Clubs that run first-person-view racing evenings lend craft to their members and pay for every repair. They need a small racing quadcopter that shows the pilot the course live, records each heat on the club's own action camera, and returns to the air soon after hitting a gate. It flies outdoors over grass, in short bursts at full throttle and with frequent crashes.

The clubs already own batteries, action cameras, 2.4 GHz radios and 5.8 GHz analogue video goggles, and the craft must work with all of them. Pilots differ in how far they lean the craft forward, so they must be able to reset the live view by hand between heats.

The maker is a small workshop with mills, lathes, saws, a router, an electronics bench and printers for rigid filament. Within reach are suppliers of circuit boards, mouldings, castings, sheet metal, powder prints, cut foam, composites and model-aircraft parts.

| Need | Target or limit |
|---|---|
| Yearly volume | 300 |
| Size class | 210, the nominal motor diagonal in mm |
| Room in the transport crate, propellers turning freely | 310 × 310 × 160 mm |
| Mass ready to fly, with battery and action camera | 700 g at most |
| Action camera | 38 × 38 × 36 mm, corners R8, 74 g; shutter button within reach |
| Action camera's view | fixed, 35 to 55° upward |
| Battery | 4 cells, 14.8 V, 1,300 mAh, 60C; 72 × 35 × 32 mm; XT60 plug |
| Burst thrust | at least 4 times the weight |
| Racing time on one battery | at least 3 min |
| Live view | from level to at least 35° upward |
| Push of a hand on either camera's mount, as fitted | 20 N without breaking |
| Replacing the structure that carries one motor | at the field, hand tools, no soldering, 20 min |
| Selling price without battery and action camera | 350 euros at most |

---

## What racing and crashing ask

At the 700 g limit, four times the weight is 4 × 0.7 × 9.81 = 27.5 N, or 6.9 N a motor. I design the frame for 9.5 N upward at each motor. Crashes load it far harder, so something must break first, and that piece must be cheap and quick to change.

## Largest propeller that fits the class

A square layout on a 210 mm diagonal puts neighbouring motors 148 mm apart. Six-inch propellers (152 mm) would overlap, so five-inch ones it is. They sweep 128 mm.

The arms lie at 45°, with the left and right pairs set 10 mm apart. That opens a gap between the four roots for the battery strap; without it the strap's corners would run into them. The motors then stand 153.5 by 143.5 mm apart, and the discs clear each other by 15 mm or more.

## Main choices

| Question | Chosen | Rejected, and why |
|---|---|---|
| Frame | Four separate arms between two plates | One-piece frame: each broken arm scraps it all |
| Battery | Under the lower deck | On top behind the camera: 72 + 65 = 137 mm of length, on a 99 mm deck |
| Speed controllers | One on each arm | One four-channel board: one failed channel scraps four |
| Plates | 1.6 mm glass-epoxy | Carbon plate: dearer, and it conducts beside the boards |
| Action camera mount | Soft cage on a rigid wedge | Rigid case: passes the blow to the camera |

The price decides the plates. The circuit-board supplier routes them and colours them with solder mask, so they need no tooling and no extra supplier.

## Arms and decks under thrust and in a crash

The arms are carbon laminate, 4 mm thick and 22 mm wide at the root. At the frame bolts two 3.2 mm holes leave 15.6 mm, and thrust gives 9.5 × 72.5 / (15.6 × 4² / 6) = 17 MPa. At 600 MPa the arm breaks at roughly 350 N on the motor.

Two arms of one side bend the plates together, which are weakest at the battery strap's slots, 67.3 mm inboard of the motors. Taking lower deck and clamp plate as loose leaves that each bear half, and only the middle 38 mm of the lower deck, less 22.4 mm of slot, the stress there is 9.5 × 67.3 / (15.6 × 1.6² / 6) = 96 MPa. Glass-epoxy bears over 300. Counted so, about 60 N on one motor would break the lower deck before its arm. Bolted 4 mm apart they stiffen each other, so which breaks first in a crash has to be tested. As it stands, the sum goes against the aim that a piece quick to change breaks first. Unless their joint stiffness, still to be worked out, reverses that, the lower deck must be made thicker, or the arm weaker just outside the plates, before release.

## Thrust, torque and current

A 2205 motor of 2300 KV gives 0.00415 N m an ampere. Less 1.6 A idle current, that is 0.076 N m at 20 A and 0.097 at 25 A. With a 5045 propeller I estimate 8 N at 25 A and 22,000 rpm. Torque follows thrust, so 6.9 N needs 0.097 × 6.9 / 8 = 0.084 N m, or 22 A, more than the 19.5 A that the pack allows. The controllers carry 20 A, and 30 A in bursts. Each rotor runs in two 3 × 8 × 4 ball bearings; a clip and washer under the lower one hold it down against thrust.

## Two cameras, two angles

The pilot camera hangs between two clips on the front posts. Two M2 screws form its pivot; two more run in curved slots whose ends stop the tilt at 0 and 40°. Wave springs press each screw with 25 N. At friction 0.2 the two slot screws alone hold 2 × 25 × 0.2 × 5.5 = 55 N mm. The 12 g camera at 10 g, taken 10 mm off the pivot, asks 12. A hand can overcome the friction without tools.

The pivot lies 13.5 mm below the upper deck, and the camera's rounded corners swing about 12 mm. A notch in the deck lets the tilted lens through.

The action camera snaps into its cage from behind. A strap clamps the cage on a 45° wedge, and a rib in a groove stops it sliding. The strap leaves the ramp's edges at 30°, so 20 N of tension presses with 2 × 20 × sin 30° = 20 N.

## Pieces and how they are made

| Piece | Material | Process, and what it asks |
|---|---|---|
| Lower deck, clamp plate, upper deck, skid plate | FR4 | Routed flat; rounded inner corners |
| Posts (4) | Aluminium 6061-T6 | Hexagon bar, sawn, turned and tapped |
| Camera clips (2) | PA12 | Powder-printed; no tooling, tough in a 1 mm sleeve |
| Wedge | PETG | Filament-printed on its side; one constant profile |
| Cage | TPU | Injection-moulded; draft both ways from mid-length |
| Antenna lobes (3) | Copper | Bent wire, painted |
| Power board, flight controller | FR4 | Etched and reflowed; 36 mm square on a 30.5 mm pattern |
| Pads and tapes | Foam | Cut from sheet |

The cage is the only piece with a mould. It must stretch over the camera and fold in a crash, which the workshop's rigid filaments cannot do.

Motors, propellers, controllers, pilot camera, receiver, transmitter, straps and fasteners are bought. So are the arms and the antenna stem.

## Leads that survive a repair

The battery's 14 AWG pair runs from the tail plug to the power board, and an 18 AWG pair goes on to each controller. The plug is tied to the lower deck through its finger grooves, so the tie takes the pull of unplugging. Converters supply 5 V to the electronics and 12 V to the video.

Pilot camera, receiver and transmitter have plugs. The pilot camera's lead keeps a 50 mm free loop, so the nose lifts off its posts while connected. Only the transmitter's lead reaches the upper deck, and it plugs in from behind.

## From arms to propellers

1. Bolt the arms between lower deck and clamp plate; fit the lower spacers and motors.
2. Stick on the battery pad, and thread its strap while the clamp plate's centre hole is open.
3. Fit receiver, buzzer, power board with its leads, controllers and flight controller.
4. Screw on the posts, and slide the nose down the front pair.
5. Screw on the upper deck with transmitter and wedge already tied to it.
6. Strap on the caged camera and add the antenna. Lay the skid plate in the battery's strap, slide the battery in over it and draw the strap tight. Plug the battery in and check which way each motor turns. Unplug it before the propellers go on, last, and plug it in again only after them.

To change an arm, take off the battery, take out four motor screws, two frame bolts and one stack bolt, peel off the controller and slide the arm outward. On the front arms the insulating tape, which also holds the receiver's aerials, is cut and renewed.

## Check against the brief

| Target | Verdict |
|---|---|
| 300 a year | The processes suit it, with one mould in all; not shown until the workshop's hours for each craft are worked out |
| 210 class | Met: 210.2 mm |
| 310 × 310 × 160 mm | Met: 282 × 272 × 145 mm |
| 700 g | Met by estimate: 622 g; to be weighed |
| Action camera | Met: soft pocket 38.2 mm wide at the back and 37.6 at the front grips the 38 mm body; 16 × 13 mm window over the button |
| Its view, 35 to 55° | Met: 45° |
| Battery | Met: strap and skid plate drawn for 72 × 35 × 32 mm; XT60 |
| Clubs' radios and goggles | Bands match; the clubs must still be asked for their radios' protocol and goggles' channels, and receiver and transmitter chosen to suit |
| Thrust 4 times weight | To be tested: 8 × 17.9 / 23.4 = 6.12 N a motor at 19.5 A, so 4 × 6.12 / 6.10 = 4.0 estimated; enough up to 6.12 / 9.81 = 0.624 kg |
| 3 min | To be tested: using 80% of the charge allows 0.8 × 1.3 × 60 / 3 = 21 A on average |
| Live view to 35° | Met: 0 to 40° |
| 20 N on the mounts | To be tested |
| Arm change | No soldering: met; 20 min: to be tested |
| 350 euros | Not costed: open until pieces, mould and labour are added up |

Trade-offs and open points:

- The front blades pass the clips' sleeves by 3 mm, and by an estimated 1.35 mm with all play against them. A struck blade throws splinters, so the front posts stand 0.6 mm further inward than the rear ones; in line with those they would leave 2.5 mm, and 0.85 with the play.
- Off the craft, a clip breaks below 20 N at the tip of its leg, by estimate at 19 N. Fitted, post and decks support it, but whether that is enough isn't shown; if it breaks in the push test, its 2.2 mm cheek must be thickened.
- Unlimited, full throttle would draw 4 × 25 = 100 A. The pack is rated for 78 A, and an overdrawn pack can burn, so the flight controller's throttle limit is 78 / 4 = 19.5 A a motor. The setting is found on a full pack, with a clamp meter and the craft tied down. Left there, it would give less as the pack empties: at 14.8 V about 6.12 × (14.8 / 16.8)² = 4.7 N a motor, or 4 × 4.7 / 6.10 = 3.1 times the weight. So the flight controller, which reads the voltage, must raise the setting as that falls, but never beyond 19.5 A a motor. This has to be tested. The plug is rated for 60 A, so full throttle is for bursts only. There is no main fuse. How long the plug bears 78 A has to be tested, and the flight controller must then keep each burst within that time.
- The arms' roots and third holes, and the stem's drilled head, suit this craft alone. They are ordered to drawing, which weighs on the price.
- A stack bolt's 5.7 mm head must be worked through a 4 mm hole in the battery pad, or the pad's corner lifted.
- Changing a motor still needs soldering.
- The craft lands on its battery. A pierced cell burns, so a 1.6 mm glass-epoxy skid plate lies under the pack, with notches in which the strap holds it. By estimate, if it weighed over 624 − 615 = 9 g the thrust would fall short of 4 times the weight. It weighs 7 g, which leaves only 2, so the craft must be weighed and its thrust measured. If that falls short, mass must come off or a more efficient propeller go on. The plate comes loose with each pack and must go back under the next. Whether it keeps a stone out has to be tested.

The throttle limit and the tests of plug and skid plate concern safety, so the craft must not be released to the clubs before they are done.

design.py (build123d, millimetres) builds the pieces and their assembly, and ends with product, the parts list, where each made piece names the folder of its shop programs. Its other words: bodies: what moves as one, the first standing still; joins: how the copies of a body hold; joints: a tree, each at 0 in the pose drawn; holds_by: the pair that keeps a setting, or hand, or load; stops: copies that meet at the end of a range; cables: drawn only; order: each copy with the way it comes from, and how far; show: about six seconds of the product at work; in_place: wound, tied or threaded where it sits; yearly: how many are made in a year; spec: the ratings, loads, sizes and flows of such a product; drives: what moves each axis; tools: tool points with their payload; balances: it walks, flies, swims or balances. Part 1 of 2:

FILE: design.py
"""FPV racing quadcopter, 210 class, with a cube action camera. The nose points to -y."""

import math

from build123d import *


UP = (Align.CENTER, Align.CENTER, Align.MIN)
DOWN = (Align.CENTER, Align.CENTER, Align.MAX)
CORNERS = [(-1, 1), (-1, -1), (1, 1), (1, -1)]  # motors 1 to 4: the pilot's rear right, front right, rear left, front left
M3_CLEAR = 3.2

# Arms: u runs outward from where the middle lines of a side's pair cross, v across the arm toward the middle line of the body
ARM_ANGLE = 45
ARM_SHIFT = 5  # the left and the right pair each stand this far off the middle
ARM_REACH = 101.5  # u of the motor shaft, which gives the 210 diagonal
ARM_T = 4
ARM_ROOT_W, ARM_NECK_W = 22, 20
ARM_TAPER = (40, 92)  # u where the taper begins and ends
ARM_ROOT = 11.5  # u of the square root; the battery strap passes between the four
PAD_R, BUMPER_R, BUMPER_OUT = 16, 12, 8  # motor pad, and the bumper beyond it
MOTOR_HOLES = (16, 19)  # standard 16 x 19 M3 cross of 22 mm motors
SHAFT_CLEAR = 7  # room under the shaft's clip
BOLT_U, BOLT_V = 29, 6
STACK = 30.5  # standard 30.5 mm board pattern

# Plates, of glass-epoxy
PLATE_T = 1.6
LOBE_END = 33.5  # u where clamp plate and lower deck end on each arm
LOWER_LOBE_W = 25
CLAMP_HALF = 19  # front and rear edge of the clamp plate
CENTRE_HOLE = 14  # in the clamp plate, to guide the battery strap through its slots
POST_X, POST_Y = 16, 36
FRONT_POST_X = 15.4  # leaves 3 between the front blades and the clips' sleeves
POST_AF, POST_L, POST_EDGE = 5, 35, 0.45
POST_THREAD, POST_DRILL = 8, 10  # depths
DECK_HALF = 18.5
DECK_WIDE = POST_X + 4.5  # half width of the lower deck, and of the upper one at the rear posts
NOSE_Y = -41.5
NOSE_SLOT = (17, 2.4, -37)  # length, width, y
FORK = [(6, -24), (13, -39), (14, -41)]  # one side of the notch round the pilot camera
LOWER_TAIL = (13, 70)  # half width and end of the tail that carries the battery plug
UPPER_TAIL = (15, 58)  # half width and end of the tail that carries the video transmitter
SLOT_W = 2.4
WEDGE_SLOT_X, WEDGE_SLOT_W = 12.2, 3.4
WEDGE_SLOTS = [(-18, 6.5), (-4, 9)]  # y and length
TIE_SLOT_L = 5
NOSE_PAD, NOSE_PAD_Y = (26, 9.5, 1), -29.5

# Battery under the lower deck
BATTERY_W, BATTERY_L, BATTERY_H = 35, 72, 32
BATTERY_Y = -5  # the craft balances about 2 behind the motors' centre, and the pack's middle lies in the strap
BATTERY_END = BATTERY_Y + BATTERY_L / 2
BATTERY_PAD = (38, 64, 4)  # the screw heads sink into it
SKID_W = 34  # width of the plate under the pack
KEY_HOLE = 4  # for the hexagon key
BALANCE_PITCH, BALANCE_Z = 2.5, 18  # the five-way JST XH plug through which it is charged off the craft
STRAP_W, STRAP_T = 20, 1.2
STRAP_X = 9.5  # middles of the two slots, which lie beside the motors' centre

# Heights above the floor
Z_PACK = STRAP_T + PLATE_T  # underside of the battery, which lies on its skid plate
Z_LOWER = Z_PACK + BATTERY_H + BATTERY_PAD[2]  # underside of the lower deck
Z_FLOOR = Z_LOWER + PLATE_T  # its upper side
Z_ARM = Z_FLOOR + ARM_T  # upper side of the arms
Z_CLAMP = Z_ARM + PLATE_T
Z_UPPER = Z_FLOOR + POST_L
Z_ROOF = Z_UPPER + PLATE_T

# Board stack
BOARD, BOARD_T, BOARD_R = 36, 1.6, 2.5
LOWER_SPACER_L, UPPER_SPACER_L, SPACER_AF, SPACER_STUD, SPACER_TAP = 6, 10, 5.5, 6, 4.5
Z_POWER = Z_CLAMP + LOWER_SPACER_L
Z_CONTROL = Z_POWER + BOARD_T + UPPER_SPACER_L
EDGE_PAD = 15.3  # wire pads stand this far from a board's middle
SUPPLY_PAD_Y = (3, 8.3)  # each speed controller's pair on the power board
SIGNAL_PAD_Y = (7.4, 9.9)  # each speed controller's signal and ground on the flight controller
BATTERY_PADS = [(-7.5, -4.5), (-7.5, 4.5)]  # plus, minus
BATTERY_HOLE, SUPPLY_HOLE = 3.6, 1.8  # plated, for the 14 and 18 AWG leads
PAD_PITCH = 2.54
CAMERA_PADS_X, VIDEO_PADS_X, LINK_PADS_X, RADIO_PADS_X = 8, 6.5, -6.5, 6.5  # middles of the rows of three
BUZZER_PADS_X = (-PAD_PITCH / 2, PAD_PITCH / 2)  # plus, minus
LEAD_PITCH, LEAD_PLUG_IN, LEAD_PLUG_OUT, LEAD_GRIP = 1.5, 2.5, 2, 0.06  # JST ZH plugs of camera, receiver and transmitter

# Motor 2205: heights above its mounting face
BELL_D, BELL_LOW, BELL_SEAM, BELL_SHOULDER = 27.9, 5.7, 13.4, 14.6
BELL_UNDER = 15.9  # the shaft's collar bears here
SEAT_D, SEAT_Z = 9.5, 19.5
STUD_D, STUD_L = 5, 15.5  # M5, hollow
STATOR_D, STATOR_H, STATOR_Z = 22, 5, 7.7
SLOTS, POLES, SPOKES = 12, 14, 5
MAGNET_T, AIR_GAP = 1.6, 0.25
TUBE_D = 9.4
BEARING_BORE, BEARING_D, BEARING_W = 3, 8, 4
BEARING_Z = (1.6, 10.5)
BASE_FLOOR = 3
LEAD_WAY_W, LEAD_WAY_Z = 5.6, 1  # the notch through which the phase leads leave the base
LEAD_SLEEVE = (11.5, 18.5, 2.3, 0.3)  # round those leads: from and to (from the shaft), height, wall

# Propeller 5045, bullnose: the chord's pitch is 3.7 inches, and the camber makes up the rest
HUB_D, HUB_H, HUB_BORE = 15, 8, 5.1  # the bore takes an M5 motor shaft
HUB_EDGE = 1
HUB_POCKET = (4.1, 6, 6.4)  # inner radius, outer radius and depth of the coring under the hub
HUB_RIB = 1.2
BLADE_CAMBER = 0.05  # over the chord
BLADE_TRAIL = 0.3  # thickness of the trailing edge
BLADE = [  # radius; leading edge y, z; trailing edge y, z; thickness
    (3.5, 6.3, 5.2, -6.2, 2.2, 4.6),
    (7, 6.5, 5.6, -5.9, 1.9, 4.0),
    (10, 6.7, 6.0, -5.9, 1.7, 2.8),
    (18, 7.6, 6.6, -6.9, 1.1, 2.1),
    (27, 8.1, 7.0, -8.1, 0.8, 1.8),
    (38, 8.0, 7.0, -8.6, 1.2, 1.5),
    (48, 7.4, 6.8, -7.9, 2.1, 1.3),
    (55, 6.6, 6.6, -6.9, 2.8, 1.1),
    (59.5, 5.7, 6.3, -6.1, 3.2, 1.0),
    (62, 4.1, 6.0, -5.6, 3.4, 0.8),
    (63.3, 1.8, 5.4, -5.2, 3.5, 0.7),
    (63.8, -1, 4.7, -4.8, 3.6, 0.5),
]
BLADE_ANGLES = [-41, 41, 31, -37]  # where each propeller stands, from +x
CLOCKWISE = (0, 3)  # seen from above
NUT_H = 7.5
INSERT_D, INSERT_H = 6.2, 1.5  # the nut's nylon ring

# Speed controllers
ESC_U, ESC_L, ESC_W, ESC_H = 45.5, 27.5, 13, 3.9
SLEEVE_U, SLEEVE_L, SLEEVE_T = 39.5, 30, 0.25
ESC_PITCH = 4.8  # between the three leads at either end
PHASE_U = 71.5
FOAM_TAPE = (20, 12, 1)
ESC_TOP = FOAM_TAPE[2] + ESC_H + 2 * SLEEVE_T
WRAP_U, WRAP_W, WRAP_T = (35, 68), 15, 0.3  # insulating tape round the front arms

# Pilot camera and its clips
PILOT_Y, PILOT_Z, PILOT_TILT = -29, Z_ARM + 17.5, 40
PILOT_W, PILOT_BACK, PILOT_FRONT = 22, -5, 6
LENS_D, LENS_FRONT, GLASS_D = 18.5, 22, 13.5
PILOT_TAP = 4.5  # depth of its M2 brass inserts
LOCK_R = 5.5  # pivot to locking screw
WAVE_H = 0.5  # wave springs, 1 high when free, are drawn flat at their pressed height
CLIP_D, CLIP_H, CLIP_T = 8, 11, 2.2
Z_CLIP = PILOT_Z - CLIP_H / 2
CLIP_BORE, CLIP_LEAD_IN = 6, 0.4  # round, 0.2 over the post's corners, so that the post may stand at any angle
CLIP_LEG_W, CLIP_SQUEEZE = 5, 0.4  # each cheek stands this deep in the nose pad, which presses it up against the upper deck
CLIP_HOLE = 2.4  # for M2

# Action camera, cage, wedge and strap: z runs along the line of sight from the camera's back
CUBE, CUBE_R, CUBE_L, CUBE_FACE, CUBE_EDGE = 38, 8, 35.9, 36.5, 0.8
CUBE_TILT = 45
CUBE_Y, CUBE_Z = 18.3, Z_ARM + 54.2  # middle of the back
BUTTON_Z = 28
CAGE_HALF, CAGE_L = 21.6, 37
CAGE_BACK = 1.5  # the cage reaches this far behind the camera
CAGE_PLAY, CAGE_GRIP = 0.1, 0.2  # a side: the pocket is wider than the camera at its back and tighter at its front
CAGE_LIP, CAGE_BEAD = 0.8, 0.7  # how far the front lip and the rear bead reach over the camera
CAGE_DRAFT = 0.55  # each way from the middle of its length
CAGE_MIDDLE = (CAGE_L - CAGE_BACK) / 2
CRUSH_GAP, CRUSH_SKIN = 1.4, 1.6  # slot and outer skin of each corner bumper
SHUTTER_WINDOW = (16, 13, 4)  # width, length and corner radius, for a fingertip
KEY_W, KEY_L, KEY_PLAY = 18, 4, 0.2  # the rib under the cage, which lies in a groove of the wedge
VISOR_BASE, VISOR_TIP, VISOR_L = (21.5, 2.6), (13, 2), 8  # width and thickness of each end; length
CORNER = CUBE / 2 - CUBE_R  # centres of the corner radii
BUMPER_HALF = CAGE_HALF + CRUSH_GAP + CRUSH_SKIN
WEDGE_W, WEDGE_FRONT, WEDGE_WALL, WEDGE_PAD_T = 21, -21.7, 2, 1
RAMP_UNDER = BUMPER_HALF + 2.4
BACKSTOP_H, BACKSTOP_T = 16, 3
BAND_W, BAND_T, BAND_Z = 15, 1.8, 4.5  # the strap lies behind the shutter window
BAR_R, BAR_Y = 1.8, (1.8, 11.8)  # the two bars of the buckle
BAR_X = -(BUMPER_HALF + BAND_T + BAR_R)
TIE_W, TIE_T = 2.5, 1
WEDGE_TIE_Y = (-17.5, -4.5)
THIN_LEAD_D, LEAD_TIE_Z = 0.9, 15  # a tie holds the pilot camera's lead on the front left upper spacer, this high above the arms

# Radio and video
RECEIVER, RECEIVER_Y = (22, 14, 4), 30  # on the lower deck, behind the stack
BUZZER_D, BUZZER_H, BUZZER_AT = 9, 5.5, (-11.5, 44)
VTX, VTX_Y, VTX_TIE_Y = (22, 30, 7), 42, (31, 43)
CAMERA_SOCKET = Location((0, -3, PILOT_BACK), (180, 0, 0))
RECEIVER_SOCKET = Location((RADIO_PADS_X, 0, RECEIVER[2]))
VTX_SOCKET = Location((0, VTX[1] / 2, -5.4), (-90, 0, 0))  # it faces aft, out of the open tail
SMA_D, SMA_PITCH, SMA_HOLE, SMA_AT = 6.35, 0.706, 6.5, (-7, 50)  # SMA, 1/4-36
PLUG_W, PLUG_H, PLUG_L, PLUG_Y, PLUG_PITCH = 16, 8, 16, 54, 7.2  # XT60
GRIP_Z, GRIP_L, GRIP_DEPTH = 4, 3, 0.8  # finger grooves in the narrow sides; the tie lies in the plug's and takes the pull of unplugging
PLUG_TIE_Y = PLUG_Y + GRIP_Z
CUP_D, CUP_L, MAIN_LEAD_D = 4.4, 4, 3.4  # solder cups, and the 14 AWG leads
SHRINK_L, SHRINK_T = 9, 0.5  # heat-shrink over each cup and the start of its lead

# Cloverleaf antenna
STEM_D, STEM_FOOT, STEM_RISE, STEM_BEND_R, STEM_LEAN, STEM_TOP = 3.6, 3.5, 13, 12, 25, 16
FEED_R = 3.4
LOBE_WIRE, LOBE_R, LOBE_CORNER, LOBE_START = 1.2, 15.5, 2.5, 2
LOBE_OPEN, LOBE_SKEW, LOBE_TURN = 115, -45, 16


def polar(r, angle):
    return Vector(r * math.cos(math.radians(angle)), r * math.sin(math.radians(angle)))


def on_arm(corner, u, v=0, z=0):
    """A point of the arm in that corner; z is measured from the arm's upper side."""
    p = polar(u, ARM_ANGLE) + polar(v, ARM_ANGLE + 90)
    return Vector(corner[0] * (ARM_SHIFT + p.X), corner[1] * p.Y, Z_ARM + z)


def along_arm(corner, u, z=0):
    """A place on the middle line of that arm, with x pointing outward."""
    return Location(on_arm(corner, u, 0, z), (0, 0, math.degrees(math.atan2(corner[1], corner[0] / math.tan(math.radians(ARM_ANGLE))))))


def both_sides(points):
    """The right half of an outline, followed by its mirror image."""
    return [*points, *[(-x, y) for x, y in reversed(points) if x]]


def plan(points):
    return [(p.X, p.Y) for p in points]


OUTER_BOLTS = plan(on_arm(c, BOLT_U, -BOLT_V) for c in CORNERS)
INNER_BOLTS = plan(on_arm(c, BOLT_U, BOLT_V) for c in CORNERS)
STACK_HOLES = [(a * STACK / 2, b * STACK / 2) for a, b in CORNERS]
POSTS = [(a * (FRONT_POST_X if b < 0 else POST_X), b * POST_Y) for a, b in CORNERS]
STACK_IN_ARM = Vector(STACK / 2 - ARM_SHIFT, STACK / 2).rotate(Axis.Z, -ARM_ANGLE)
MOTOR_TAPS = plan(polar(MOTOR_HOLES[k % 2] / 2, 45 + 90 * k) for k in range(4))


def rounded_outline(corners):
    """A face from corners (x, y, radius) of the right half, mirrored about x = 0."""
    points = both_sides([c[:2] for c in corners])
    with BuildSketch() as outline:
        Polygon(*points, align=None)
        for x, y, r in corners:
            fillet([v for v in outline.vertices() if abs(abs(v.X) - x) + abs(v.Y - y) < 1e-6], r)
    return outline.sketch


def lobe_corners(width, side):
    """The two corners of a plate's lobe on the right arm at that side (-1 front, 1 rear), from front to rear."""
    return [(*plan([on_arm((1, side), LOBE_END, k * side * width / 2)])[0], 3.5) for k in (-1, 1)]


def waist(width):
    return ARM_SHIFT + width / 2 / math.sin(math.radians(ARM_ANGLE))


# ---------------------------------------------------------------- Frame

def make_arm():
    """The other hand is the same piece turned over."""
    half, neck = ARM_ROOT_W / 2, ARM_NECK_W / 2
    flank = math.degrees(math.acos((PAD_R - BUMPER_R) / BUMPER_OUT))
    pad, bumper = Vector(ARM_REACH, 0), Vector(ARM_REACH + BUMPER_OUT, 0)
    with BuildPart() as arm:
        with BuildSketch() as outline:
            side = [(ARM_ROOT, -half), (ARM_TAPER[0], -half), (ARM_TAPER[1], -neck)]
            Polygon(*side, *[(u, -v) for u, v in reversed(side)], align=None)
            with Locations(pad):
                Circle(PAD_R)
            Polygon(*plan([pad + polar(PAD_R, -flank), bumper + polar(BUMPER_R, -flank), bumper + polar(BUMPER_R, flank), pad + polar(PAD_R, flank)]), align=None)
            with Locations(bumper):
                Circle(BUMPER_R)
            fillet(outline.vertices().filter_by(lambda v: v.X < ARM_ROOT + 1), 2)
            fillet(outline.vertices().filter_by(lambda v: ARM_REACH - PAD_R < v.X < ARM_TAPER[1]), 7)
            with Locations(pad):
                Circle(SHAFT_CLEAR / 2, mode=Mode.SUBTRACT)
                with PolarLocations(sum(MOTOR_HOLES) / 4, 4, 45):
                    SlotCenterToCenter((MOTOR_HOLES[1] - MOTOR_HOLES[0]) / 2, M3_CLEAR, mode=Mode.SUBTRACT)
            with Locations((BOLT_U, BOLT_V), (BOLT_U, -BOLT_V), STACK_IN_ARM):
                Circle(M3_CLEAR / 2, mode=Mode.SUBTRACT)
        extrude(amount=ARM_T)
    return arm.part


def make_lower_deck():
    front, rear = lobe_corners(LOWER_LOBE_W, -1), lobe_corners(LOWER_LOBE_W, 1)
    side = DECK_WIDE
    corners = [(8, NOSE_Y, 40), (DECK_HALF, NOSE_Y + 2, 4), (side, -POST_Y + 1, 4), (side, front[0][1] + side - front[0][0], 2), front[1],
               (waist(LOWER_LOBE_W), 0, 7),
               rear[0], (side, rear[1][1] - side + rear[1][0], 2), (side, BUZZER_AT[1], 6), (LOWER_TAIL[0], PLUG_Y, 8), (*LOWER_TAIL, 4)]
    with BuildPart() as deck:
        with BuildSketch():
            add(rounded_outline(corners))
            with Locations(*OUTER_BOLTS, *INNER_BOLTS, *STACK_HOLES, *POSTS):
                Circle(M3_CLEAR / 2, mode=Mode.SUBTRACT)
            with Locations((0, NOSE_SLOT[2])):
                SlotOverall(*NOSE_SLOT[:2], mode=Mode.SUBTRACT)
            with Locations((-STRAP_X, 0), (STRAP_X, 0)):
                SlotCenterToCenter(STRAP_W, SLOT_W, rotation=90, mode=Mode.SUBTRACT)
            with Locations(*[(s * ((PLUG_W + SLOT_W) / 2 - GRIP_DEPTH), PLUG_TIE_Y) for s in (-1, 1)]):
                SlotOverall(TIE_SLOT_L, SLOT_W, rotation=90, mode=Mode.SUBTRACT)
        extrude(amount=PLATE_T)
    return deck.part


def make_clamp_plate():
    notch = CLAMP_HALF - waist(ARM_ROOT_W) + 2 * ARM_SHIFT
    corners = [(notch, -CLAMP_HALF, 6), *lobe_corners(ARM_ROOT_W, -1), (waist(ARM_ROOT_W), 0, 10), *lobe_corners(ARM_ROOT_W, 1), (notch, CLAMP_HALF, 6)]
    with BuildPart() as plate:
        with BuildSketch():
            add(rounded_outline(corners))
            with Locations(*OUTER_BOLTS, *INNER_BOLTS, *STACK_HOLES):
                Circle(M3_CLEAR / 2, mode=Mode.SUBTRACT)
            Circle(CENTRE_HOLE / 2, mode=Mode.SUBTRACT)
        extrude(amount=PLATE_T)
    return plate.part


def make_upper_deck():
    corners = [(*FORK[0], 2), (*FORK[1], 2), (*FORK[2], 1), (DECK_HALF - 0.8, FORK[2][1], 1.5), (DECK_HALF + 0.7, -POST_Y - 1, 3), (DECK_HALF, -POST_Y + 6, 10),
               (DECK_HALF, POST_Y - 14, 10), (DECK_WIDE, POST_Y - 4, 10), (DECK_WIDE, POST_Y + 2.5, 5), (UPPER_TAIL[0], POST_Y + 11.5, 8), (*UPPER_TAIL, 5)]
    with BuildPart() as deck:
        with BuildSketch():
            add(rounded_outline(corners))
            with Locations(*POSTS):
                Circle(M3_CLEAR / 2, mode=Mode.SUBTRACT)
            for y, length in WEDGE_SLOTS:
                with Locations((-WEDGE_SLOT_X, y), (WEDGE_SLOT_X, y)):
                    SlotOverall(length, WEDGE_SLOT_W, rotation=90, mode=Mode.SUBTRACT)
            with Locations(*[(s * (VTX[0] + SLOT_W) / 2, y) for s in (-1, 1) for y in VTX_TIE_Y]):
                SlotOverall(TIE_SLOT_L, SLOT_W, rotation=90, mode=Mode.SUBTRACT)
            with Locations(SMA_AT):
                Circle(SMA_HOLE / 2, mode=Mode.SUBTRACT)
        extrude(amount=PLATE_T)
    return deck.part


def hexagon_bar(af, length, edge):
    """Hexagon stock with turned ends."""
    with BuildPart() as bar:
        Cylinder(af / math.sqrt(3) + 0.02, length, align=UP)
        chamfer(bar.edges().filter_by(GeomType.CIRCLE), edge)
        with BuildSketch():
            RegularPolygon(af / 2, 6, major_radius=False)
        extrude(amount=length, mode=Mode.INTERSECT)
    return bar.part


def make_post():
    with BuildPart() as post:
        add(hexagon_bar(POST_AF, POST_L, POST_EDGE))
        with Locations(Location((0, 0, POST_L)), Location((0, 0, 0), (180, 0, 0))):
            Cylinder(1.5, POST_THREAD, align=DOWN, mode=Mode.SUBTRACT)  # M3
            Cylinder(1.25, POST_DRILL, align=DOWN, mode=Mode.SUBTRACT)
            with Locations((0, 0, -POST_DRILL)):
                Cone(0, 1.25, 0.75, align=DOWN, mode=Mode.SUBTRACT)
    return post.part


def make_battery_pad():
    """It bears on the pack at its full width ahead of the strap and behind it."""
    with BuildPart() as pad:
        with BuildSketch() as outline:
            Rectangle(*BATTERY_PAD[:2])
            with PolarLocations(STRAP_X - SLOT_W / 2, 2):  # room for the strap
                Rectangle(BATTERY_PAD[0], STRAP_W + 2, align=(Align.MIN, Align.CENTER), mode=Mode.SUBTRACT)
            fillet(outline.vertices(), 1)
            with Locations(*STACK_HOLES):
                Circle(KEY_HOLE / 2, mode=Mode.SUBTRACT)
        extrude(amount=BATTERY_PAD[2])
    return pad.part


def make_skid_plate():
    """Guards the pack from below; the strap runs in its two notches and keeps it from sliding."""
    with BuildPart() as plate:
        with BuildSketch() as outline:
            with Locations((0, BATTERY_Y)):
                Rectangle(SKID_W, BATTERY_L)
            with PolarLocations(BATTERY_W / 2 - 3, 2):  # where the strap begins to turn upward
                Rectangle(SKID_W, STRAP_W + 2, align=(Align.MIN, Align.CENTER), mode=Mode.SUBTRACT)
            fillet(outline.vertices(), 1)
        extrude(amount=PLATE_T)
    return plate.part


def make_nose_pad():
    """Cushions the pilot camera, whose clips stand on its ends."""
    with BuildPart() as pad:
        with BuildSketch():
            RectangleRounded(*NOSE_PAD[:2], 0.5)
        extrude(amount=NOSE_PAD[2])
    return pad.part


def make_foam_tape():
    with BuildPart() as tape:
        with BuildSketch():
            RectangleRounded(*FOAM_TAPE[:2], 1)
        extrude(amount=FOAM_TAPE[2])
    return tape.part


# ---------------------------------------------------------------- Propellers, bought balanced

def blade_rows(count=31):
    """Sections at even steps along the leading edge, on smooth curves through the rows of BLADE."""
    steps = [math.dist(a[:2], b[:2]) for a, b in zip(BLADE, BLADE[1:])]
    rates = [[(v - u) / h for u, v in zip(a, b)] for a, b, h in zip(BLADE, BLADE[1:], steps)]
    slopes = [rates[0], *([(p * k + q * h) / (h + k) for p, q in zip(a, b)] for a, b, h, k in zip(rates, rates[1:], steps, steps[1:])), rates[-1]]
    rows = []
    for n in range(count):
        s, k = n * sum(steps) / (count - 1), 0
        while k < len(steps) - 1 and s > steps[k]:
            s, k = s - steps[k], k + 1
        t, h = s / steps[k], steps[k]
        rows.append([(1 + 2 * t) * (1 - t) ** 2 * a + t * (1 - t) ** 2 * h * p + t * t * (3 - 2 * t) * b + t * t * (t - 1) * h * q for a, b, p, q in zip(BLADE[k], BLADE[k + 1], slopes[k], slopes[k + 1])])
    return rows


def camber_line(row, t):
    """The point (y, z) at t along a blade section, from the leading edge (0) to the trailing edge (1)."""
    _, lead_y, lead_z, trail_y, trail_z, _ = row
    return lead_y + (trail_y - lead_y) * t, lead_z + (trail_z - lead_z) * t + 4 * BLADE_CAMBER * (lead_y - trail_y) * t * (1 - t)


def blade_section(row):
    """A cambered aerofoil with a round nose, thickest at a third of its chord."""
    stations = (0.015, 0.06, 0.17, 0.33, 0.55, 0.78, 1)
    fullness = (0.35, 0.64, 0.92, 1, 0.84, 0.48, 0)
    upper, lower = ([Vector(row[0], *camber_line(row, t)) + Vector(0, 0, side * (row[5] * f + BLADE_TRAIL * t * (1 - f)) / 2) for t, f in zip(stations, fullness)] for side in (1, -1))
    run = [math.sqrt(t) for t in stations]
    skin = Edge.make_spline([*reversed(upper), Vector(row[0], *camber_line(row, 0)), *lower], parameters=[*(-t for t in reversed(run)), 0, *run])
    return Face(Wire([skin, Edge.make_line(lower[-1], upper[-1])]))


def make_propeller_ccw():
    inner, outer, depth = HUB_POCKET
    with BuildPart() as blade:
        loft([blade_section(row) for row in blade_rows()])
    with BuildPart() as propeller:
        Cylinder(HUB_D / 2, HUB_H, align=UP)
        fillet(propeller.edges().filter_by(GeomType.CIRCLE), HUB_EDGE)
        with PolarLocations(0, 2):
            add(blade.part)
        with BuildSketch() as pockets:  # they keep the hub's walls even
            Circle(outer)
            Circle(inner, mode=Mode.SUBTRACT)
            with PolarLocations(0, 2, 0, 180):
                Rectangle(HUB_D, HUB_RIB, mode=Mode.SUBTRACT)
            fillet(pockets.vertices(), 0.7)
        extrude(amount=depth, mode=Mode.SUBTRACT)
        Hole(HUB_BORE / 2)
    return propeller.part


def make_propeller_cw():
    with BuildPart() as propeller:
        add(mirror(make_propeller_ccw(), about=Plane.XZ, mode=Mode.PRIVATE))
    return propeller.part


def make_propeller_nut():
    with BuildPart() as nut:
        add(hexagon_bar(8, 5.3, 0.6))
        with BuildSketch(Plane.XZ):
            Polygon((0, 0), (5.8, 0), (5.8, 0.8), (3.9, 1.8), (3.9, NUT_H - 0.6), (3.4, NUT_H), (0, NUT_H), align=None)
        revolve(axis=Axis.Z)
        Cylinder(STUD_D / 2, NUT_H, align=UP, mode=Mode.SUBTRACT)
        with Locations((0, 0, NUT_H)):
            Cylinder(INSERT_D / 2, INSERT_H, align=DOWN, mode=Mode.SUBTRACT)
    return nut.part


def make_propeller_nut_insert():
    with BuildPart() as insert:
        with Locations((0, 0, NUT_H)):
            Cylinder(INSERT_D / 2, INSERT_H, align=DOWN)
        Hole(STUD_D / 2)
    return insert.part


# ---------------------------------------------------------------- Motor, one bought unit; its leads leave toward -x

def make_motor_base():
    rim = BELL_D / 2 - 0.2
    with BuildPart() as base:
        with BuildSketch(Plane.XZ):
            Polygon((BEARING_D / 2, 0), (rim - 2.2, 0), (rim, 3.3), (rim, BELL_LOW - 0.5), (rim - 1, BELL_LOW - 0.5), (rim - 1.6, BASE_FLOOR), (TUBE_D / 2 + 0.6, BASE_FLOOR),
                    (TUBE_D / 2 + 0.6, STATOR_Z), (TUBE_D / 2, STATOR_Z), (TUBE_D / 2, BEARING_Z[1] + BEARING_W), (BEARING_D / 2, BEARING_Z[1] + BEARING_W),
                    (BEARING_D / 2, BEARING_Z[1]), (3.3, BEARING_Z[1]), (3.3, BEARING_Z[0] + BEARING_W), (BEARING_D / 2, BEARING_Z[0] + BEARING_W), align=None)
        revolve(axis=Axis.Z)
        with Locations(*MOTOR_TAPS):
            Cylinder(1.5, BASE_FLOOR, align=UP, mode=Mode.SUBTRACT)  # M3
        with BuildSketch():
            with PolarLocations(8.6, 3, -90, 270):
                RectangleRounded(4, 6, 1.5)  # cooling windows
        extrude(amount=BASE_FLOOR, mode=Mode.SUBTRACT)
        with Locations((-10.5, 0, LEAD_WAY_Z)):
            Box(10, LEAD_WAY_W, BELL_LOW, align=UP, mode=Mode.SUBTRACT)  # way out for the leads
    return base.part


def make_motor_lead_sleeve():
    start, end, height, wall = LEAD_SLEEVE
    with BuildPart() as sleeve:
        with BuildSketch(Plane.YZ.offset(-end)):
            with Locations((0, LEAD_WAY_Z + height / 2)):
                SlotOverall(LEAD_WAY_W, height)
                SlotOverall(LEAD_WAY_W - 2 * wall, height - 2 * wall, mode=Mode.SUBTRACT)
        extrude(amount=end - start)
    return sleeve.part


def make_motor_stator():
    with BuildPart() as stator:
        with BuildSketch(Plane.XY.offset(STATOR_Z)):
            Circle(STATOR_D / 2)
            Circle(STATOR_D / 2 - 0.7, mode=Mode.SUBTRACT)
            with PolarLocations(STATOR_D / 2, SLOTS, 180 / SLOTS):
                Rectangle(3, 1.2, mode=Mode.SUBTRACT)
            with PolarLocations(8.1, SLOTS):
                Rectangle(4.8, 1.6)
            Circle(6.1)
            Circle(TUBE_D / 2, mode=Mode.SUBTRACT)
        extrude(amount=STATOR_H)
    return stator.part


def make_motor_windings():
    with BuildPart() as windings:
        with BuildSketch(Plane.YZ.offset(6.5)) as coil:
            with Locations((0, STATOR_Z + STATOR_H / 2)):
                RectangleRounded(3.2, STATOR_H + 3, 1.4)
                Rectangle(1.6, STATOR_H, mode=Mode.SUBTRACT)
        turn = extrude(coil.sketch, amount=3.6, mode=Mode.PRIVATE)
        with PolarLocations(0, SLOTS):
            add(turn)
        with BuildSketch(Plane.XY.offset(BELL_LOW - 0.1)) as links:  # the wires from coil to coil
            Circle(7.8)
            Circle(6.8, mode=Mode.SUBTRACT)
        extrude(links.sketch, amount=1)
    return windings.part


def make_motor_bearing_outer():
    with BuildPart() as ring:
        with BuildSketch(Plane.XZ):  # with its two shields, which hide the balls
            Polygon((2.25, 0.2), (3.4, 0.2), (3.4, 0), (BEARING_D / 2, 0), (BEARING_D / 2, BEARING_W), (3.4, BEARING_W), (3.4, BEARING_W - 0.2), (2.25, BEARING_W - 0.2), align=None)
        revolve(axis=Axis.Z)
    return ring.part


def make_motor_bearing_inner():
    with BuildPart() as ring:
        Cylinder(2.2, BEARING_W, align=UP)
        Hole(BEARING_BORE / 2)
    return ring.part


def make_motor_bell():
    r = BELL_D / 2
    with BuildPart() as bell:
        with BuildSketch(Plane.XZ):
            Polygon((STUD_D / 2, BELL_UNDER), (6, BELL_UNDER), (11, 14.8), (r - 1.1, 13.9), (r - 1.1, BELL_SEAM), (r, BELL_SEAM), (r, BELL_SHOULDER), (11.4, 16),
                    (5.2, 17.3), (4.2, 17.7), (4.2, SEAT_Z - 1), (SEAT_D / 2, SEAT_Z - 0.7), (SEAT_D / 2, SEAT_Z), (STUD_D / 2, SEAT_Z), align=None)
        revolve(axis=Axis.Z)
        with BuildSketch(Plane.XY.offset(BELL_SEAM)) as windows:
            Circle(11.2)
            Circle(5.6, mode=Mode.SUBTRACT)
            with PolarLocations(8.5, SPOKES):
                Rectangle(8, 2.4, mode=Mode.SUBTRACT)
            fillet(windows.vertices(), 1.5)
        extrude(amount=SEAT_Z - BELL_SEAM, mode=Mode.SUBTRACT)
    return bell.part


def make_motor_flux_ring():
    with BuildPart() as ring:
        with BuildSketch(Plane.XY.offset(BELL_LOW)):
            Circle(BELL_D / 2)
            Circle(STATOR_D / 2 + AIR_GAP + MAGNET_T, mode=Mode.SUBTRACT)
        extrude(amount=BELL_SEAM - BELL_LOW)
    return ring.part


def make_motor_magnets():
    """Fourteen arcs on their retaining ring."""
    inner = STATOR_D / 2 + AIR_GAP
    with BuildPart() as magnets:
        with BuildSketch(Plane.XY.offset(STATOR_Z - 1)):
            Circle(inner + MAGNET_T)
            Circle(inner, mode=Mode.SUBTRACT)
        extrude(amount=STATOR_H + 1.5)
        with Locations((0, 0, STATOR_Z - 0.5)), PolarLocations(inner + MAGNET_T / 2, POLES):
            Box(2 * MAGNET_T, 1.1, STATOR_H + 1, align=UP, mode=Mode.SUBTRACT)
    return magnets.part


def make_motor_shaft():
    r, race, top = BEARING_BORE / 2, BEARING_Z[1] + BEARING_W, SEAT_Z + STUD_L
    with BuildPart() as shaft:
        with BuildSketch(Plane.XZ):
            Polygon((0, 0.2), (r, 0.2), (r, 0.7), (1.15, 0.7), (1.15, 1.3), (r, 1.3), (r, race), (2.1, race), (2.1, BELL_UNDER - 0.9), (3.6, BELL_UNDER - 0.9), (3.6, BELL_UNDER),
                    (STUD_D / 2, BELL_UNDER), (STUD_D / 2, top - 0.3), (STUD_D / 2 - 0.3, top), (1.5, top), (1.5, SEAT_Z + 2), (0, SEAT_Z + 2), align=None)
        revolve(axis=Axis.Z)
    return shaft.part


def make_motor_washer():
    with BuildPart() as washer:
        with Locations((0, 0, BEARING_Z[0])):
            Cylinder(2.2, 0.3, align=DOWN)
        Hole(BEARING_BORE / 2)
    return washer.part


def make_motor_clip():
    with BuildPart() as clip:
        with BuildSketch(Plane.XY.offset(0.7)):
            Circle(3)
            Circle(1.15, mode=Mode.SUBTRACT)
            Polygon((0.5, -0.95), (3, -1.6), (3, 1.6), (0.5, 0.95), align=None, mode=Mode.SUBTRACT)
        extrude(amount=0.6)
    return clip.part


# ---------------------------------------------------------------- Speed controller, one bought unit; x runs out along the arm

def make_speed_controller():
    with BuildPart() as controller:
        with BuildSketch(Plane.XY.offset(1.2)):
            with Locations((ESC_L / 2, 0)):
                RectangleRounded(ESC_L, ESC_W, 1)
        extrude(amount=1.2)
        for x, y, length, width in ((6, 0, 4, 4), (12.5, 0, 4, 4), (19.5, -3.5, 3.2, 1.6), (19.5, 0, 3.2, 1.6), (19.5, 3.5, 3.2, 1.6)):  # processor, gate driver, capacitors
            with Locations((x, y, 0)):
                Box(length, width, 1.2, align=UP)
        with Locations((13, 0, 2.4)), GridLocations(7, 6.2, 3, 2):
            Box(5.8, 5, 1, align=UP)  # six power switches
        with Locations((12.2, 0, 3.4)):
            Box(23.4, ESC_W - 1, ESC_H - 3.4, align=UP)  # heat spreader
    return controller.part


def make_speed_controller_sleeve():
    with BuildPart() as sleeve:
        with BuildSketch(Plane.YZ):
            with Locations((0, ESC_H / 2 + SLEEVE_T)):
                RectangleRounded(ESC_W + 2 * SLEEVE_T, ESC_H + 2 * SLEEVE_T, 0.7 + SLEEVE_T)
                RectangleRounded(ESC_W, ESC_H, 0.7, mode=Mode.SUBTRACT)
        extrude(amount=SLEEVE_L)
    return sleeve.part


def make_phase_terminal():
    with BuildPart() as terminal:
        Cylinder(1.45, 1.6, align=UP)
        fillet(terminal.edges().sort_by(Axis.Z)[-1], 1.1)
    return terminal.part


def make_tape_wrap():
    half = ARM_ROOT_W / 2
    with BuildPart() as wrap:
        with BuildSketch(Plane.YZ) as section:
            inside = Polygon(*both_sides([(half, -ARM_T), (half, 0), (ESC_W / 2 + 0.4, ESC_TOP)]), align=None)
            offset(amount=WRAP_T)
            add(inside, mode=Mode.SUBTRACT)
        extrude(section.sketch, amount=WRAP_W, dir=(1, 0, 0))
    return wrap.part


# ---------------------------------------------------------------- Boards

def stack_board():
    with BuildPart() as board:
        with BuildSketch():
            RectangleRounded(BOARD, BOARD, BOARD_R)
            with Locations(*STACK_HOLES):
                Circle(M3_CLEAR / 2, mode=Mode.SUBTRACT)
        extrude(amount=BOARD_T)
    return board.part


def make_power_board():
    with BuildPart() as board:
        add(stack_board())
        with Locations(*BATTERY_PADS):
            Hole(BATTERY_HOLE / 2)
        with Locations(*[(a * EDGE_PAD, b * y) for a, b in CORNERS for y in SUPPLY_PAD_Y]):
            Hole(SUPPLY_HOLE / 2)
    return board.part


def make_flight_controller():
    return stack_board()


def make_lower_spacer():
    """Metal, since it is also the nut of each arm's third bolt."""
    with BuildPart() as spacer:
        add(hexagon_bar(SPACER_AF, LOWER_SPACER_L, 0.45))
        Cylinder(1.5, SPACER_TAP, align=UP, mode=Mode.SUBTRACT)
        with Locations((0, 0, LOWER_SPACER_L)):
            Cylinder(1.5, SPACER_STUD, align=UP)
        chamfer(spacer.edges().sort_by(Axis.Z)[-1], 0.3)
    return spacer.part


def make_upper_spacer():
    with BuildPart() as spacer:
        add(hexagon_bar(SPACER_AF, UPPER_SPACER_L, 0.45))
        Hole(1.5)
    return spacer.part


def lead_plug_body(grip):
    """JST ZH, three ways, with its key. z = 0 is the socket's mouth, and the leads leave along z."""
    with BuildPart() as body:
        with BuildSketch(Plane.XY.offset(-LEAD_PLUG_IN)):
            Rectangle(4 * LEAD_PITCH - grip, 2.4 - grip)
            Rectangle(1, 1.6, align=(Align.CENTER, Align.MIN))
        extrude(amount=LEAD_PLUG_IN + LEAD_PLUG_OUT)
    return body.part


def make_lead_plug():
    with BuildPart() as plug:
        add(lead_plug_body(0))
        with Locations((0, 0, LEAD_PLUG_OUT)):
            Box(4 * LEAD_PITCH + 1, 3.2, 0.8, align=DOWN)  # for a fingernail
    return plug.part


# ---------------------------------------------------------------- Pilot camera: z is the line of sight, the origin is on the pivot

def make_pilot_camera():
    r = LENS_D / 2
    with BuildPart() as camera:
        with BuildSketch(Plane.XY.offset(PILOT_BACK)):
            RectangleRounded(PILOT_W, PILOT_W, 4)
        extrude(amount=PILOT_FRONT - PILOT_BACK)
        fillet(camera.edges().filter_by(Plane.XY), 1.5)
        with BuildSketch(Plane.XZ):  # lens holder, M12 barrel and the lens's head
            Polygon((0, PILOT_FRONT - 2), (10.6, PILOT_FRONT - 2), (10.6, 10), (9.8, 11.5), (7.5, 12), (7.5, 14), (6, 14), (6, 15.5), (r - 1, 16), (r, 17), (r, LENS_FRONT - 0.5), (r - 0.5, LENS_FRONT),
                    (GLASS_D / 2 + 0.4, LENS_FRONT), (GLASS_D / 2, LENS_FRONT - 0.6), (GLASS_D / 2, LENS_FRONT - 2), (0, LENS_FRONT - 2), align=None)
        revolve(axis=Axis.Z)
        for side in (-1, 1):
            with Locations(*[Location((side * PILOT_W / 2, y, 0), (0, 90 * side, 0)) for y in (0, LOCK_R)]):
                Cylinder(1, PILOT_TAP, align=DOWN, mode=Mode.SUBTRACT)  # M2
        add(CAMERA_SOCKET * lead_plug_body(LEAD_GRIP), mode=Mode.SUBTRACT)
    return camera.part


def make_pilot_lens():
    with BuildPart() as lens:
        with BuildSketch(Plane.XZ):
            with BuildLine():
                Polyline((0, LENS_FRONT + 0.4), (0, LENS_FRONT - 2), (GLASS_D / 2, LENS_FRONT - 2), (GLASS_D / 2, LENS_FRONT - 0.8))
                TangentArc((0, LENS_FRONT + 0.4), (GLASS_D / 2, LENS_FRONT - 0.8), tangent=(1, 0))
            make_face()
        revolve(axis=Axis.Z)
    return lens.part


def make_right_camera_clip():
    """A sleeve on the front post, with the cheek that the camera is screwed to. The cheek's leg and horn hold it between the two decks."""
    pivot = Vector(PILOT_Y + POST_Y, CLIP_H / 2)
    cheek = Plane.YZ.offset(PILOT_W / 2 - FRONT_POST_X)
    play = math.degrees((CLIP_HOLE - 2) / 2 / LOCK_R)
    sole, top = Z_FLOOR + NOSE_PAD[2] - CLIP_SQUEEZE - Z_CLIP, Z_UPPER - Z_CLIP
    leg, rear = pivot.X - 1.5, pivot.X + 6
    with BuildPart() as clip:
        Cylinder(CLIP_D / 2, CLIP_H, align=UP)
        with BuildSketch(cheek) as outline:
            Polygon((0, 0), (leg, 0), (leg, sole), (leg + CLIP_LEG_W, sole), (leg + CLIP_LEG_W, -5), (rear, 0), (rear, top), (rear - CLIP_LEG_W, top), (pivot.X - 4, CLIP_H), (0, CLIP_H), align=None)
            fillet(outline.vertices().filter_by(lambda v: v.X > 1 and sole + 1 < v.Y < top - 1), 2)
            fillet(outline.vertices().group_by(Axis.Y)[0] + outline.vertices().group_by(Axis.Y)[-1], 0.5)
            with Locations(pivot):
                Circle(CLIP_HOLE / 2, mode=Mode.SUBTRACT)
            with BuildLine(mode=Mode.PRIVATE) as sweep_line:
                CenterArc(pivot, LOCK_R, 90 - PILOT_TILT + play, PILOT_TILT - 2 * play)
            SlotArc(sweep_line.edge(), CLIP_HOLE, mode=Mode.SUBTRACT)  # its ends stop the tilt
        extrude(amount=CLIP_T)
        Cylinder(CLIP_BORE / 2, CLIP_H, align=UP, mode=Mode.SUBTRACT)
        Cone(CLIP_BORE / 2 + CLIP_LEAD_IN, CLIP_BORE / 2, 2 * CLIP_LEAD_IN, align=UP, mode=Mode.SUBTRACT)
    return clip.part


def make_left_camera_clip():
    with BuildPart() as clip:
        add(mirror(make_right_camera_clip(), about=Plane.YZ, mode=Mode.PRIVATE))
    return clip.part


# ---------------------------------------------------------------- Action camera and its mount

def cube_window():
    """The cover glass's outline, with its corner cut off at the microphone."""
    with BuildSketch() as window:
        RectangleRounded(30, 30, 4.5)
        with Locations(Location(polar(21.2, 135), 45)):
            Rectangle(12, 6, mode=Mode.SUBTRACT)
    return window.sketch


def make_action_camera():
    screws = [p for a, b in CORNERS for p in ((8 * a, 16.5 * b), (16.5 * a, 8 * b))]
    with BuildPart() as camera:
        with BuildSketch():
            RectangleRounded(CUBE, CUBE, CUBE_R)
        extrude(amount=CUBE_L)
        chamfer(camera.edges().filter_by(Plane.XY), CUBE_EDGE)
        with BuildSketch(Plane.XY.offset(CUBE_L)):  # the frame that holds the cover glass
            RectangleRounded(35.6, 35.6, CUBE_R - 1.2)
            add(cube_window(), mode=Mode.SUBTRACT)
        extrude(amount=CUBE_FACE - CUBE_L)
        with BuildSketch(Plane.XY.offset(CUBE_FACE)):
            with Locations(*screws):  # eight screws, in seats that are open to the frame's edge
                Circle(1.5)
                Circle(1.05, mode=Mode.SUBTRACT)
                RegularPolygon(0.5, 6)
            for row, count in enumerate((4, 3, 2)):  # microphone
                with Locations(Location(polar(19 + 0.8 * row, 135), 45)), GridLocations(1.2, 0, count, 1):
                    Circle(0.3)
            with Locations(Location(polar(20.6, 45), -45)):  # status lamp
                SlotOverall(4.5, 0.8)
        extrude(amount=-0.5, mode=Mode.SUBTRACT)
        with BuildSketch(Plane.XZ.offset(-CUBE / 2)):  # shutter button and display
            with Locations((0, BUTTON_Z)):
                Circle(4.5)
                Circle(3.9, mode=Mode.SUBTRACT)
            with Locations((0, 12)):
                RectangleRounded(15, 6, 1)
        extrude(amount=0.4, mode=Mode.SUBTRACT)
    return camera.part


def make_action_camera_glass():
    with BuildPart() as glass:
        with BuildSketch(Plane.XY.offset(CUBE_L)):
            add(cube_window())
            Circle(6.2, mode=Mode.SUBTRACT)
        extrude(amount=CUBE_FACE - CUBE_L)
        with Locations((0, 0, CUBE_FACE)):  # the sunk surround of the lens
            Cone(11.5, 12, 0.4, align=DOWN, mode=Mode.SUBTRACT)
    return glass.part


def make_action_camera_lens():
    with BuildPart() as lens:
        with Locations((0, 0, CUBE_L)):
            Cylinder(6.2, CUBE_FACE - CUBE_L, align=UP)
        chamfer(lens.edges().sort_by(Axis.Z)[-1], 0.3)
    return lens.part


def cage_section(inset):
    """The walls' outside with the four corner bumpers, set in by the draft."""
    half = BUMPER_HALF - inset
    with BuildSketch() as section:
        RectangleRounded(2 * half, 2 * half, half - CORNER)
        with PolarLocations(half, 4):
            Rectangle(2 * (BUMPER_HALF - CAGE_HALF), 2 * (CORNER + inset), mode=Mode.SUBTRACT)
        fillet(section.vertices().filter_by(lambda v: max(abs(v.X), abs(v.Y)) > half - 0.1), 1.4)
    return section.sketch


def cage_body():
    """The cage's outside: walls, corner bumpers, key and visors."""
    slope = math.tan(math.radians(CAGE_DRAFT))
    with BuildPart() as body:
        loft([Pos(0, 0, z) * cage_section(slope * abs(z - CAGE_MIDDLE)) for z in (-CAGE_BACK, CAGE_MIDDLE, CAGE_L)], ruled=True)
        with BuildLine(mode=Mode.PRIVATE) as crush:
            CenterArc((CORNER, CORNER), CAGE_HALF - CORNER + CRUSH_GAP / 2, 11, 68)
        with BuildPart(mode=Mode.PRIVATE) as slot:
            for z in (-CAGE_BACK, CAGE_MIDDLE, CAGE_L):
                with BuildSketch(Plane.XY.offset(z)):
                    SlotArc(crush.edge(), CRUSH_GAP - 2 * slope * (CAGE_L - CAGE_MIDDLE - abs(z - CAGE_MIDDLE)))
            loft(ruled=True)
        with PolarLocations(0, 4):
            add(slot.part, mode=Mode.SUBTRACT)
        with BuildSketch(Plane.XY.offset(CAGE_MIDDLE)):
            with Locations((0, -BUMPER_HALF)):
                Rectangle(KEY_W, BUMPER_HALF - CUBE / 2, align=(Align.CENTER, Align.MIN))
        extrude(amount=KEY_L / 2, both=True, taper=CAGE_DRAFT)
        for side in (-1, 1):  # visors over and under the lens
            for z, size in ((CAGE_L, VISOR_BASE), (CAGE_L + VISOR_L, VISOR_TIP)):
                with BuildSketch(Plane.XY.offset(z)):
                    with Locations((0, side * (CUBE / 2 + 1))):
                        RectangleRounded(*size, 0.8)
            loft()
    return body.part


def cage_pocket():
    """The lead-in, the bead that bears on the camera's rear chamfer, the tapering grip and the front lip."""
    half = CUBE / 2
    rings = [(-CAGE_BACK, CAGE_PLAY), (-0.4, -CAGE_BEAD), (0.2, -CAGE_BEAD), (0.2 + CAGE_BEAD + CAGE_PLAY, CAGE_PLAY),
             (CUBE_L - CUBE_EDGE + CAGE_GRIP, -CAGE_GRIP), (CUBE_L - CUBE_EDGE + CAGE_LIP, -CAGE_LIP), (CAGE_L, -CAGE_LIP)]
    with BuildPart() as pocket:
        for z, play in rings:
            with BuildSketch(Plane.XY.offset(z)):
                RectangleRounded(2 * (half + play), 2 * (half + play), CUBE_R + play)
        loft(ruled=True)
    return pocket.part


def shutter_window():
    """It flares outward, so that a fingertip sinks 1.5 deeper than the button."""
    with BuildPart() as window:
        with BuildSketch(Plane.XZ.offset(1 - CUBE / 2)):
            with Locations((0, BUTTON_Z)):
                RectangleRounded(*SHUTTER_WINDOW)
        extrude(amount=BUMPER_HALF - CUBE / 2 + 1, dir=(0, 1, 0), taper=-10)
    return window.part


def make_camera_cage():
    """Soft polyurethane. It stretches over the camera, which snaps in from behind; bumpers and visors fold in a crash and spring back."""
    with BuildPart() as cage:
        add(cage_body())
        add(cage_pocket(), mode=Mode.SUBTRACT)
        add(shutter_window(), mode=Mode.SUBTRACT)
    return cage.part


def in_wedge(up, ahead):
    """A point of the cage (up from its middle, ahead of the camera's back) as (y, height above the wedge's sole)."""
    return Vector(CUBE_Y, CUBE_Z - Z_ROOF - WEDGE_PAD_T) + polar(up, 90 - CUBE_TILT) + polar(ahead, 180 - CUBE_TILT)


WEDGE_REAR = in_wedge(BACKSTOP_H - CAGE_HALF, -CAGE_BACK - BACKSTOP_T).X

def make_camera_wedge():
    """Lies on its side as it is printed: x is the craft's y, y is the height, z runs across."""
    def on_ramp(up, x):
        foot = in_wedge(up, 0)
        return x, foot.Y + (foot.X - x) * math.tan(math.radians(CUBE_TILT))

    inside = WEDGE_FRONT + WEDGE_WALL
    under = on_ramp(-RAMP_UNDER, inside)
    backstop = [(BACKSTOP_H - CAGE_HALF, -CAGE_BACK - BACKSTOP_T), (BACKSTOP_H - CAGE_HALF, -CAGE_BACK), (-CAGE_HALF, -CAGE_BACK)]
    groove = [(up, CAGE_MIDDLE + side * (KEY_L / 2 + KEY_PLAY + flare)) for side in (-1, 1) for up, flare in ((-CAGE_HALF, 0.5), (-CAGE_HALF - 0.5, 0), (-BUMPER_HALF - KEY_PLAY, 0))[::-side]]
    with BuildPart() as wedge:
        with BuildSketch() as profile:
            Polygon((WEDGE_FRONT, 0), (WEDGE_REAR, 0), *plan(in_wedge(*p) for p in backstop + groove), on_ramp(-CAGE_HALF, WEDGE_FRONT - 0.3), (WEDGE_FRONT - 1, 15), align=None)
            fillet(profile.vertices().sort_by(Axis.Y)[-1], 1.5)
            fillet(profile.vertices().group_by(Axis.X)[-1], 1)
            with BuildSketch(mode=Mode.PRIVATE) as window:  # the strap and the two ties pass through it
                Polygon((inside, WEDGE_WALL), (inside + (under[1] - WEDGE_WALL) / math.tan(math.radians(CUBE_TILT)), WEDGE_WALL), under, align=None)
                fillet(window.vertices(), 0.6)
            add(window.sketch, mode=Mode.SUBTRACT)
        extrude(amount=WEDGE_W)
    return wedge.part


def make_wedge_pad():
    """Damps the wedge; its two ears lie beside the heads of the ties."""
    with BuildPart() as pad:
        with BuildSketch() as outline:
            with Locations((0, (WEDGE_FRONT + WEDGE_REAR) / 2)):
                Rectangle(WEDGE_W, WEDGE_REAR - WEDGE_FRONT)
            with Locations((-WEDGE_W / 2, sum(WEDGE_TIE_Y) / 2 + 1)):
                Rectangle(9, 5.5)
            with Locations((-WEDGE_W / 2, WEDGE_FRONT + 0.9)):
                Rectangle(6, 1.8)
            fillet(outline.vertices(), 0.8)
        extrude(amount=WEDGE_PAD_T)
    return pad.part


def webbing(wheels, start, end):
    """The section of webbing laid round wheels (x, y, radius of its middle; negative where it runs clockwise), from the angle start on the first to end on the last."""
    def edge(shift):
        turns = [math.degrees(math.atan2(b[1] - a[1], b[0] - a[0]) - math.asin((b[2] - a[2]) / math.dist(a[:2], b[:2]))) - 90 for a, b in zip(wheels, wheels[1:])]
        enter = [start + 180 * (wheels[0][2] < 0), *turns]
        leave = [*turns, end + 180 * (wheels[-1][2] < 0)]
        arcs = []
        for (x, y, r), a, b in zip(wheels, enter, leave):
            swept = (b - a) % 360 if r > 0 else -((a - b) % 360)
            arcs.append(Edge.make_three_point_arc(*[Vector(x, y) + polar(r + shift, a + swept * k / 2) for k in range(3)]))
        return arcs + [Edge.make_line(a @ 1, b @ 0) for a, b in zip(arcs, arcs[1:])], arcs[0] @ 0, arcs[-1] @ 1

    (one, one_start, one_end), (two, two_start, two_end) = edge(BAND_T / 2), edge(-BAND_T / 2)
    return Face(Wire([*one, *two, Edge.make_line(one_start, two_start), Edge.make_line(one_end, two_end)]))


def make_camera_strap():
    """Sewn to the buckle's lower bar, under the wedge's ramp, round the cage, through the buckle and back over the top onto itself."""
    r, bar = BUMPER_HALF - CORNER + BAND_T / 2, BAR_R + BAND_T / 2
    over = r + BAND_T + 0.1  # the second layer; hooks and loops fill the gap
    ramp = [(side * WEDGE_W / 2, 0.1 - RAMP_UNDER, 0.1 + BAND_T / 2) for side in (-1, 1)]
    sewn_end = [(-CORNER, -CORNER, -over), (BAR_X, BAR_Y[0], -bar)]
    turn = [(-CORNER, -CORNER, r), *ramp, (CORNER, -CORNER, r), (CORNER, CORNER, r), (-CORNER, CORNER, r)]
    free_end = [(BAR_X, BAR_Y[1], -bar), (-CORNER, CORNER, -over), (CORNER, CORNER, -over)]
    with BuildPart() as strap:
        extrude(webbing(sewn_end + turn + free_end, 235, 45), amount=BAND_W, dir=(0, 0, 1))
    return strap.part


def make_strap_buckle():
    with BuildPart() as buckle:
        with BuildSketch(Plane.XY.offset(-3.3), Plane.XY.offset(BAND_W + 0.3)):
            with Locations((BAR_X, sum(BAR_Y) / 2)):
                Ellipse(3.2, 14)
                RectangleRounded(7, 16, 1.5, mode=Mode.INTERSECT)
        extrude(amount=3)
        chamfer(buckle.edges().group_by(Axis.Z)[-1] + buckle.edges().group_by(Axis.Z)[0], 0.5)
        with Locations(*[(BAR_X, y, -0.3) for y in BAR_Y]):
            Cylinder(BAR_R, BAND_W + 0.6, align=UP)
    return buckle.part


def cable_tie(width, height, head_z):
    """Drawn closed round a bundle of that width and height, whose underside is on z = 0; the head is at -x."""
    with BuildPart() as tie:
        with BuildSketch(Plane.XZ):
            with Locations((0, height / 2)):
                RectangleRounded(width + 2 * TIE_T, height + 2 * TIE_T, TIE_T)
                Rectangle(width, height, mode=Mode.SUBTRACT)
        extrude(amount=TIE_W / 2, both=True)
        with BuildSketch(Plane.YZ.offset(-width / 2)) as head:
            with Locations((0, head_z)):
                RectangleRounded(4.6, 4, 0.9)
        extrude(head.sketch, amount=-4.6)
        with Locations((-width / 2 - 5.3, 0, head_z)):
            Box(1.6, TIE_W, TIE_T)  # the cut tail
    return tie.part


def make_wedge_tie():
    return cable_tie(2 * WEDGE_SLOT_X - WEDGE_SLOT_W, PLATE_T + WEDGE_PAD_T + WEDGE_WALL, PLATE_T + 2.2)


def make_transmitter_tie():
    return cable_tie(VTX[0], VTX[2] + PLATE_T, VTX[2] + PLATE_T + 2.1)


def make_lead_tie():
    return cable_tie(SPACER_AF / math.cos(math.radians(30)), SPACER_AF + THIN_LEAD_D, SPACER_AF / 2)


def make_plug_tie():
    return cable_tie(PLUG_W - 2 * GRIP_DEPTH, PLATE_T + PLUG_H, PLATE_T + PLUG_H + 2.1)


# ---------------------------------------------------------------- Radio and video

def make_receiver():
    with BuildPart() as receiver:
        Box(*RECEIVER, align=UP)
        fillet(receiver.edges().filter_by(Axis.X), 0.9)  # in shrink sleeve
        add(RECEIVER_SOCKET * lead_plug_body(LEAD_GRIP), mode=Mode.SUBTRACT)
    return receiver.part


def make_buzzer():
    with BuildPart() as buzzer:
        Cylinder(BUZZER_D / 2, BUZZER_H, align=UP)
        chamfer(buzzer.edges().sort_by(Axis.Z)[-1], 0.4)
        with Locations((0, 0, BUZZER_H)):
            Hole(0.9, 1.5)  # sound hole
    return buzzer.part


def make_video_transmitter():
    width, length, height = VTX
    with BuildPart() as transmitter:
        Box(width - 1, length - 1, 3, align=DOWN)  # shield
        with Locations((0, 0, -3)):
            Box(width, length, 1.2, align=DOWN)  # board
        with Locations((0, 0, -4.2)):
            Box(width - 2, length - 8, height - 4.2, align=DOWN)  # regulator and channel switch under their cover
        with Locations((SMA_AT[0], SMA_AT[1] - VTX_Y, 0)):
            Cylinder(SMA_D / 2, PLATE_T + STEM_FOOT + 4.5, align=UP)
        with Locations(VTX_SOCKET):
            Box(7, 3.2, 4, align=DOWN)
        add(VTX_SOCKET * lead_plug_body(LEAD_GRIP), mode=Mode.SUBTRACT)
    return transmitter.part


def make_antenna_socket_nut():
    with BuildPart() as nut:
        add(hexagon_bar(8, 2, 0.5))
        Hole(SMA_D / 2)
    return nut.part


STEM_TIP = Vector(0, STEM_BEND_R, STEM_RISE) + Vector(0, -STEM_BEND_R, STEM_TOP).rotate(Axis.X, -STEM_LEAN)
LOBE_PLACES = [Location(STEM_TIP, (-STEM_LEAN, 0, 0)) * Rot(0, 0, LOBE_TURN + 120 * k) * Rot(LOBE_SKEW, 0, 0) for k in range(3)]


def make_antenna_stem():
    with BuildPart() as stem:
        add(hexagon_bar(8, 7, 0.6))
        Cylinder(2.75, 10.5, align=UP)
        Cylinder(SMA_D / 2, 4.5, align=UP, mode=Mode.SUBTRACT)
        with BuildLine(Plane.YZ) as path:
            Line((0, 10), (0, STEM_RISE))
            bend = CenterArc((STEM_BEND_R, STEM_RISE), STEM_BEND_R, 180, -STEM_LEAN)
            Line(bend @ 1, (STEM_TIP.Y, STEM_TIP.Z))
        with BuildSketch(Plane.XY.offset(10)):
            Circle(STEM_D / 2)
        sweep(path=path.wire())
        with Locations(Location(STEM_TIP, (-STEM_LEAN, 0, 0))):  # feed head: the upper ends meet the core, the lower ones the screen
            Sphere(FEED_R)
        with Locations(*[place * Rot(0, 0, side * LOBE_OPEN / 2) * Location((LOBE_START, 0, 0), (0, 90, 0)) for place in LOBE_PLACES for side in (-1, 1)]):
            Cylinder(LOBE_WIRE / 2 + 0.05, FEED_R, align=UP, mode=Mode.SUBTRACT)
    return stem.part


LOBE_INSET = math.degrees(math.asin(LOBE_CORNER / (LOBE_R - LOBE_CORNER)))  # the angle that each rounded corner takes from the arc
LOBE_LEG = math.sqrt((LOBE_R - LOBE_CORNER) ** 2 - LOBE_CORNER**2)


def make_antenna_lobe():
    """Two legs and the arc between them: 52.6 of wire outside the feed head, which is 1.02 waves at 5.8 GHz."""
    half = LOBE_OPEN / 2
    with BuildPart() as lobe:
        with BuildLine() as path:
            leg = Line(polar(LOBE_START, -half), polar(LOBE_LEG, -half))
            corner = JernArc(leg @ 1, leg % 1, LOBE_CORNER, 90 + LOBE_INSET)
            arc = JernArc(corner @ 1, corner % 1, LOBE_R, LOBE_OPEN - 2 * LOBE_INSET)
            corner = JernArc(arc @ 1, arc % 1, LOBE_CORNER, 90 + LOBE_INSET)
            Line(corner @ 1, polar(LOBE_START, half))
        with BuildSketch(Plane(leg @ 0, z_dir=leg % 0)):
            Circle(LOBE_WIRE / 2)
        sweep(path=path.wire())
    return lobe.part
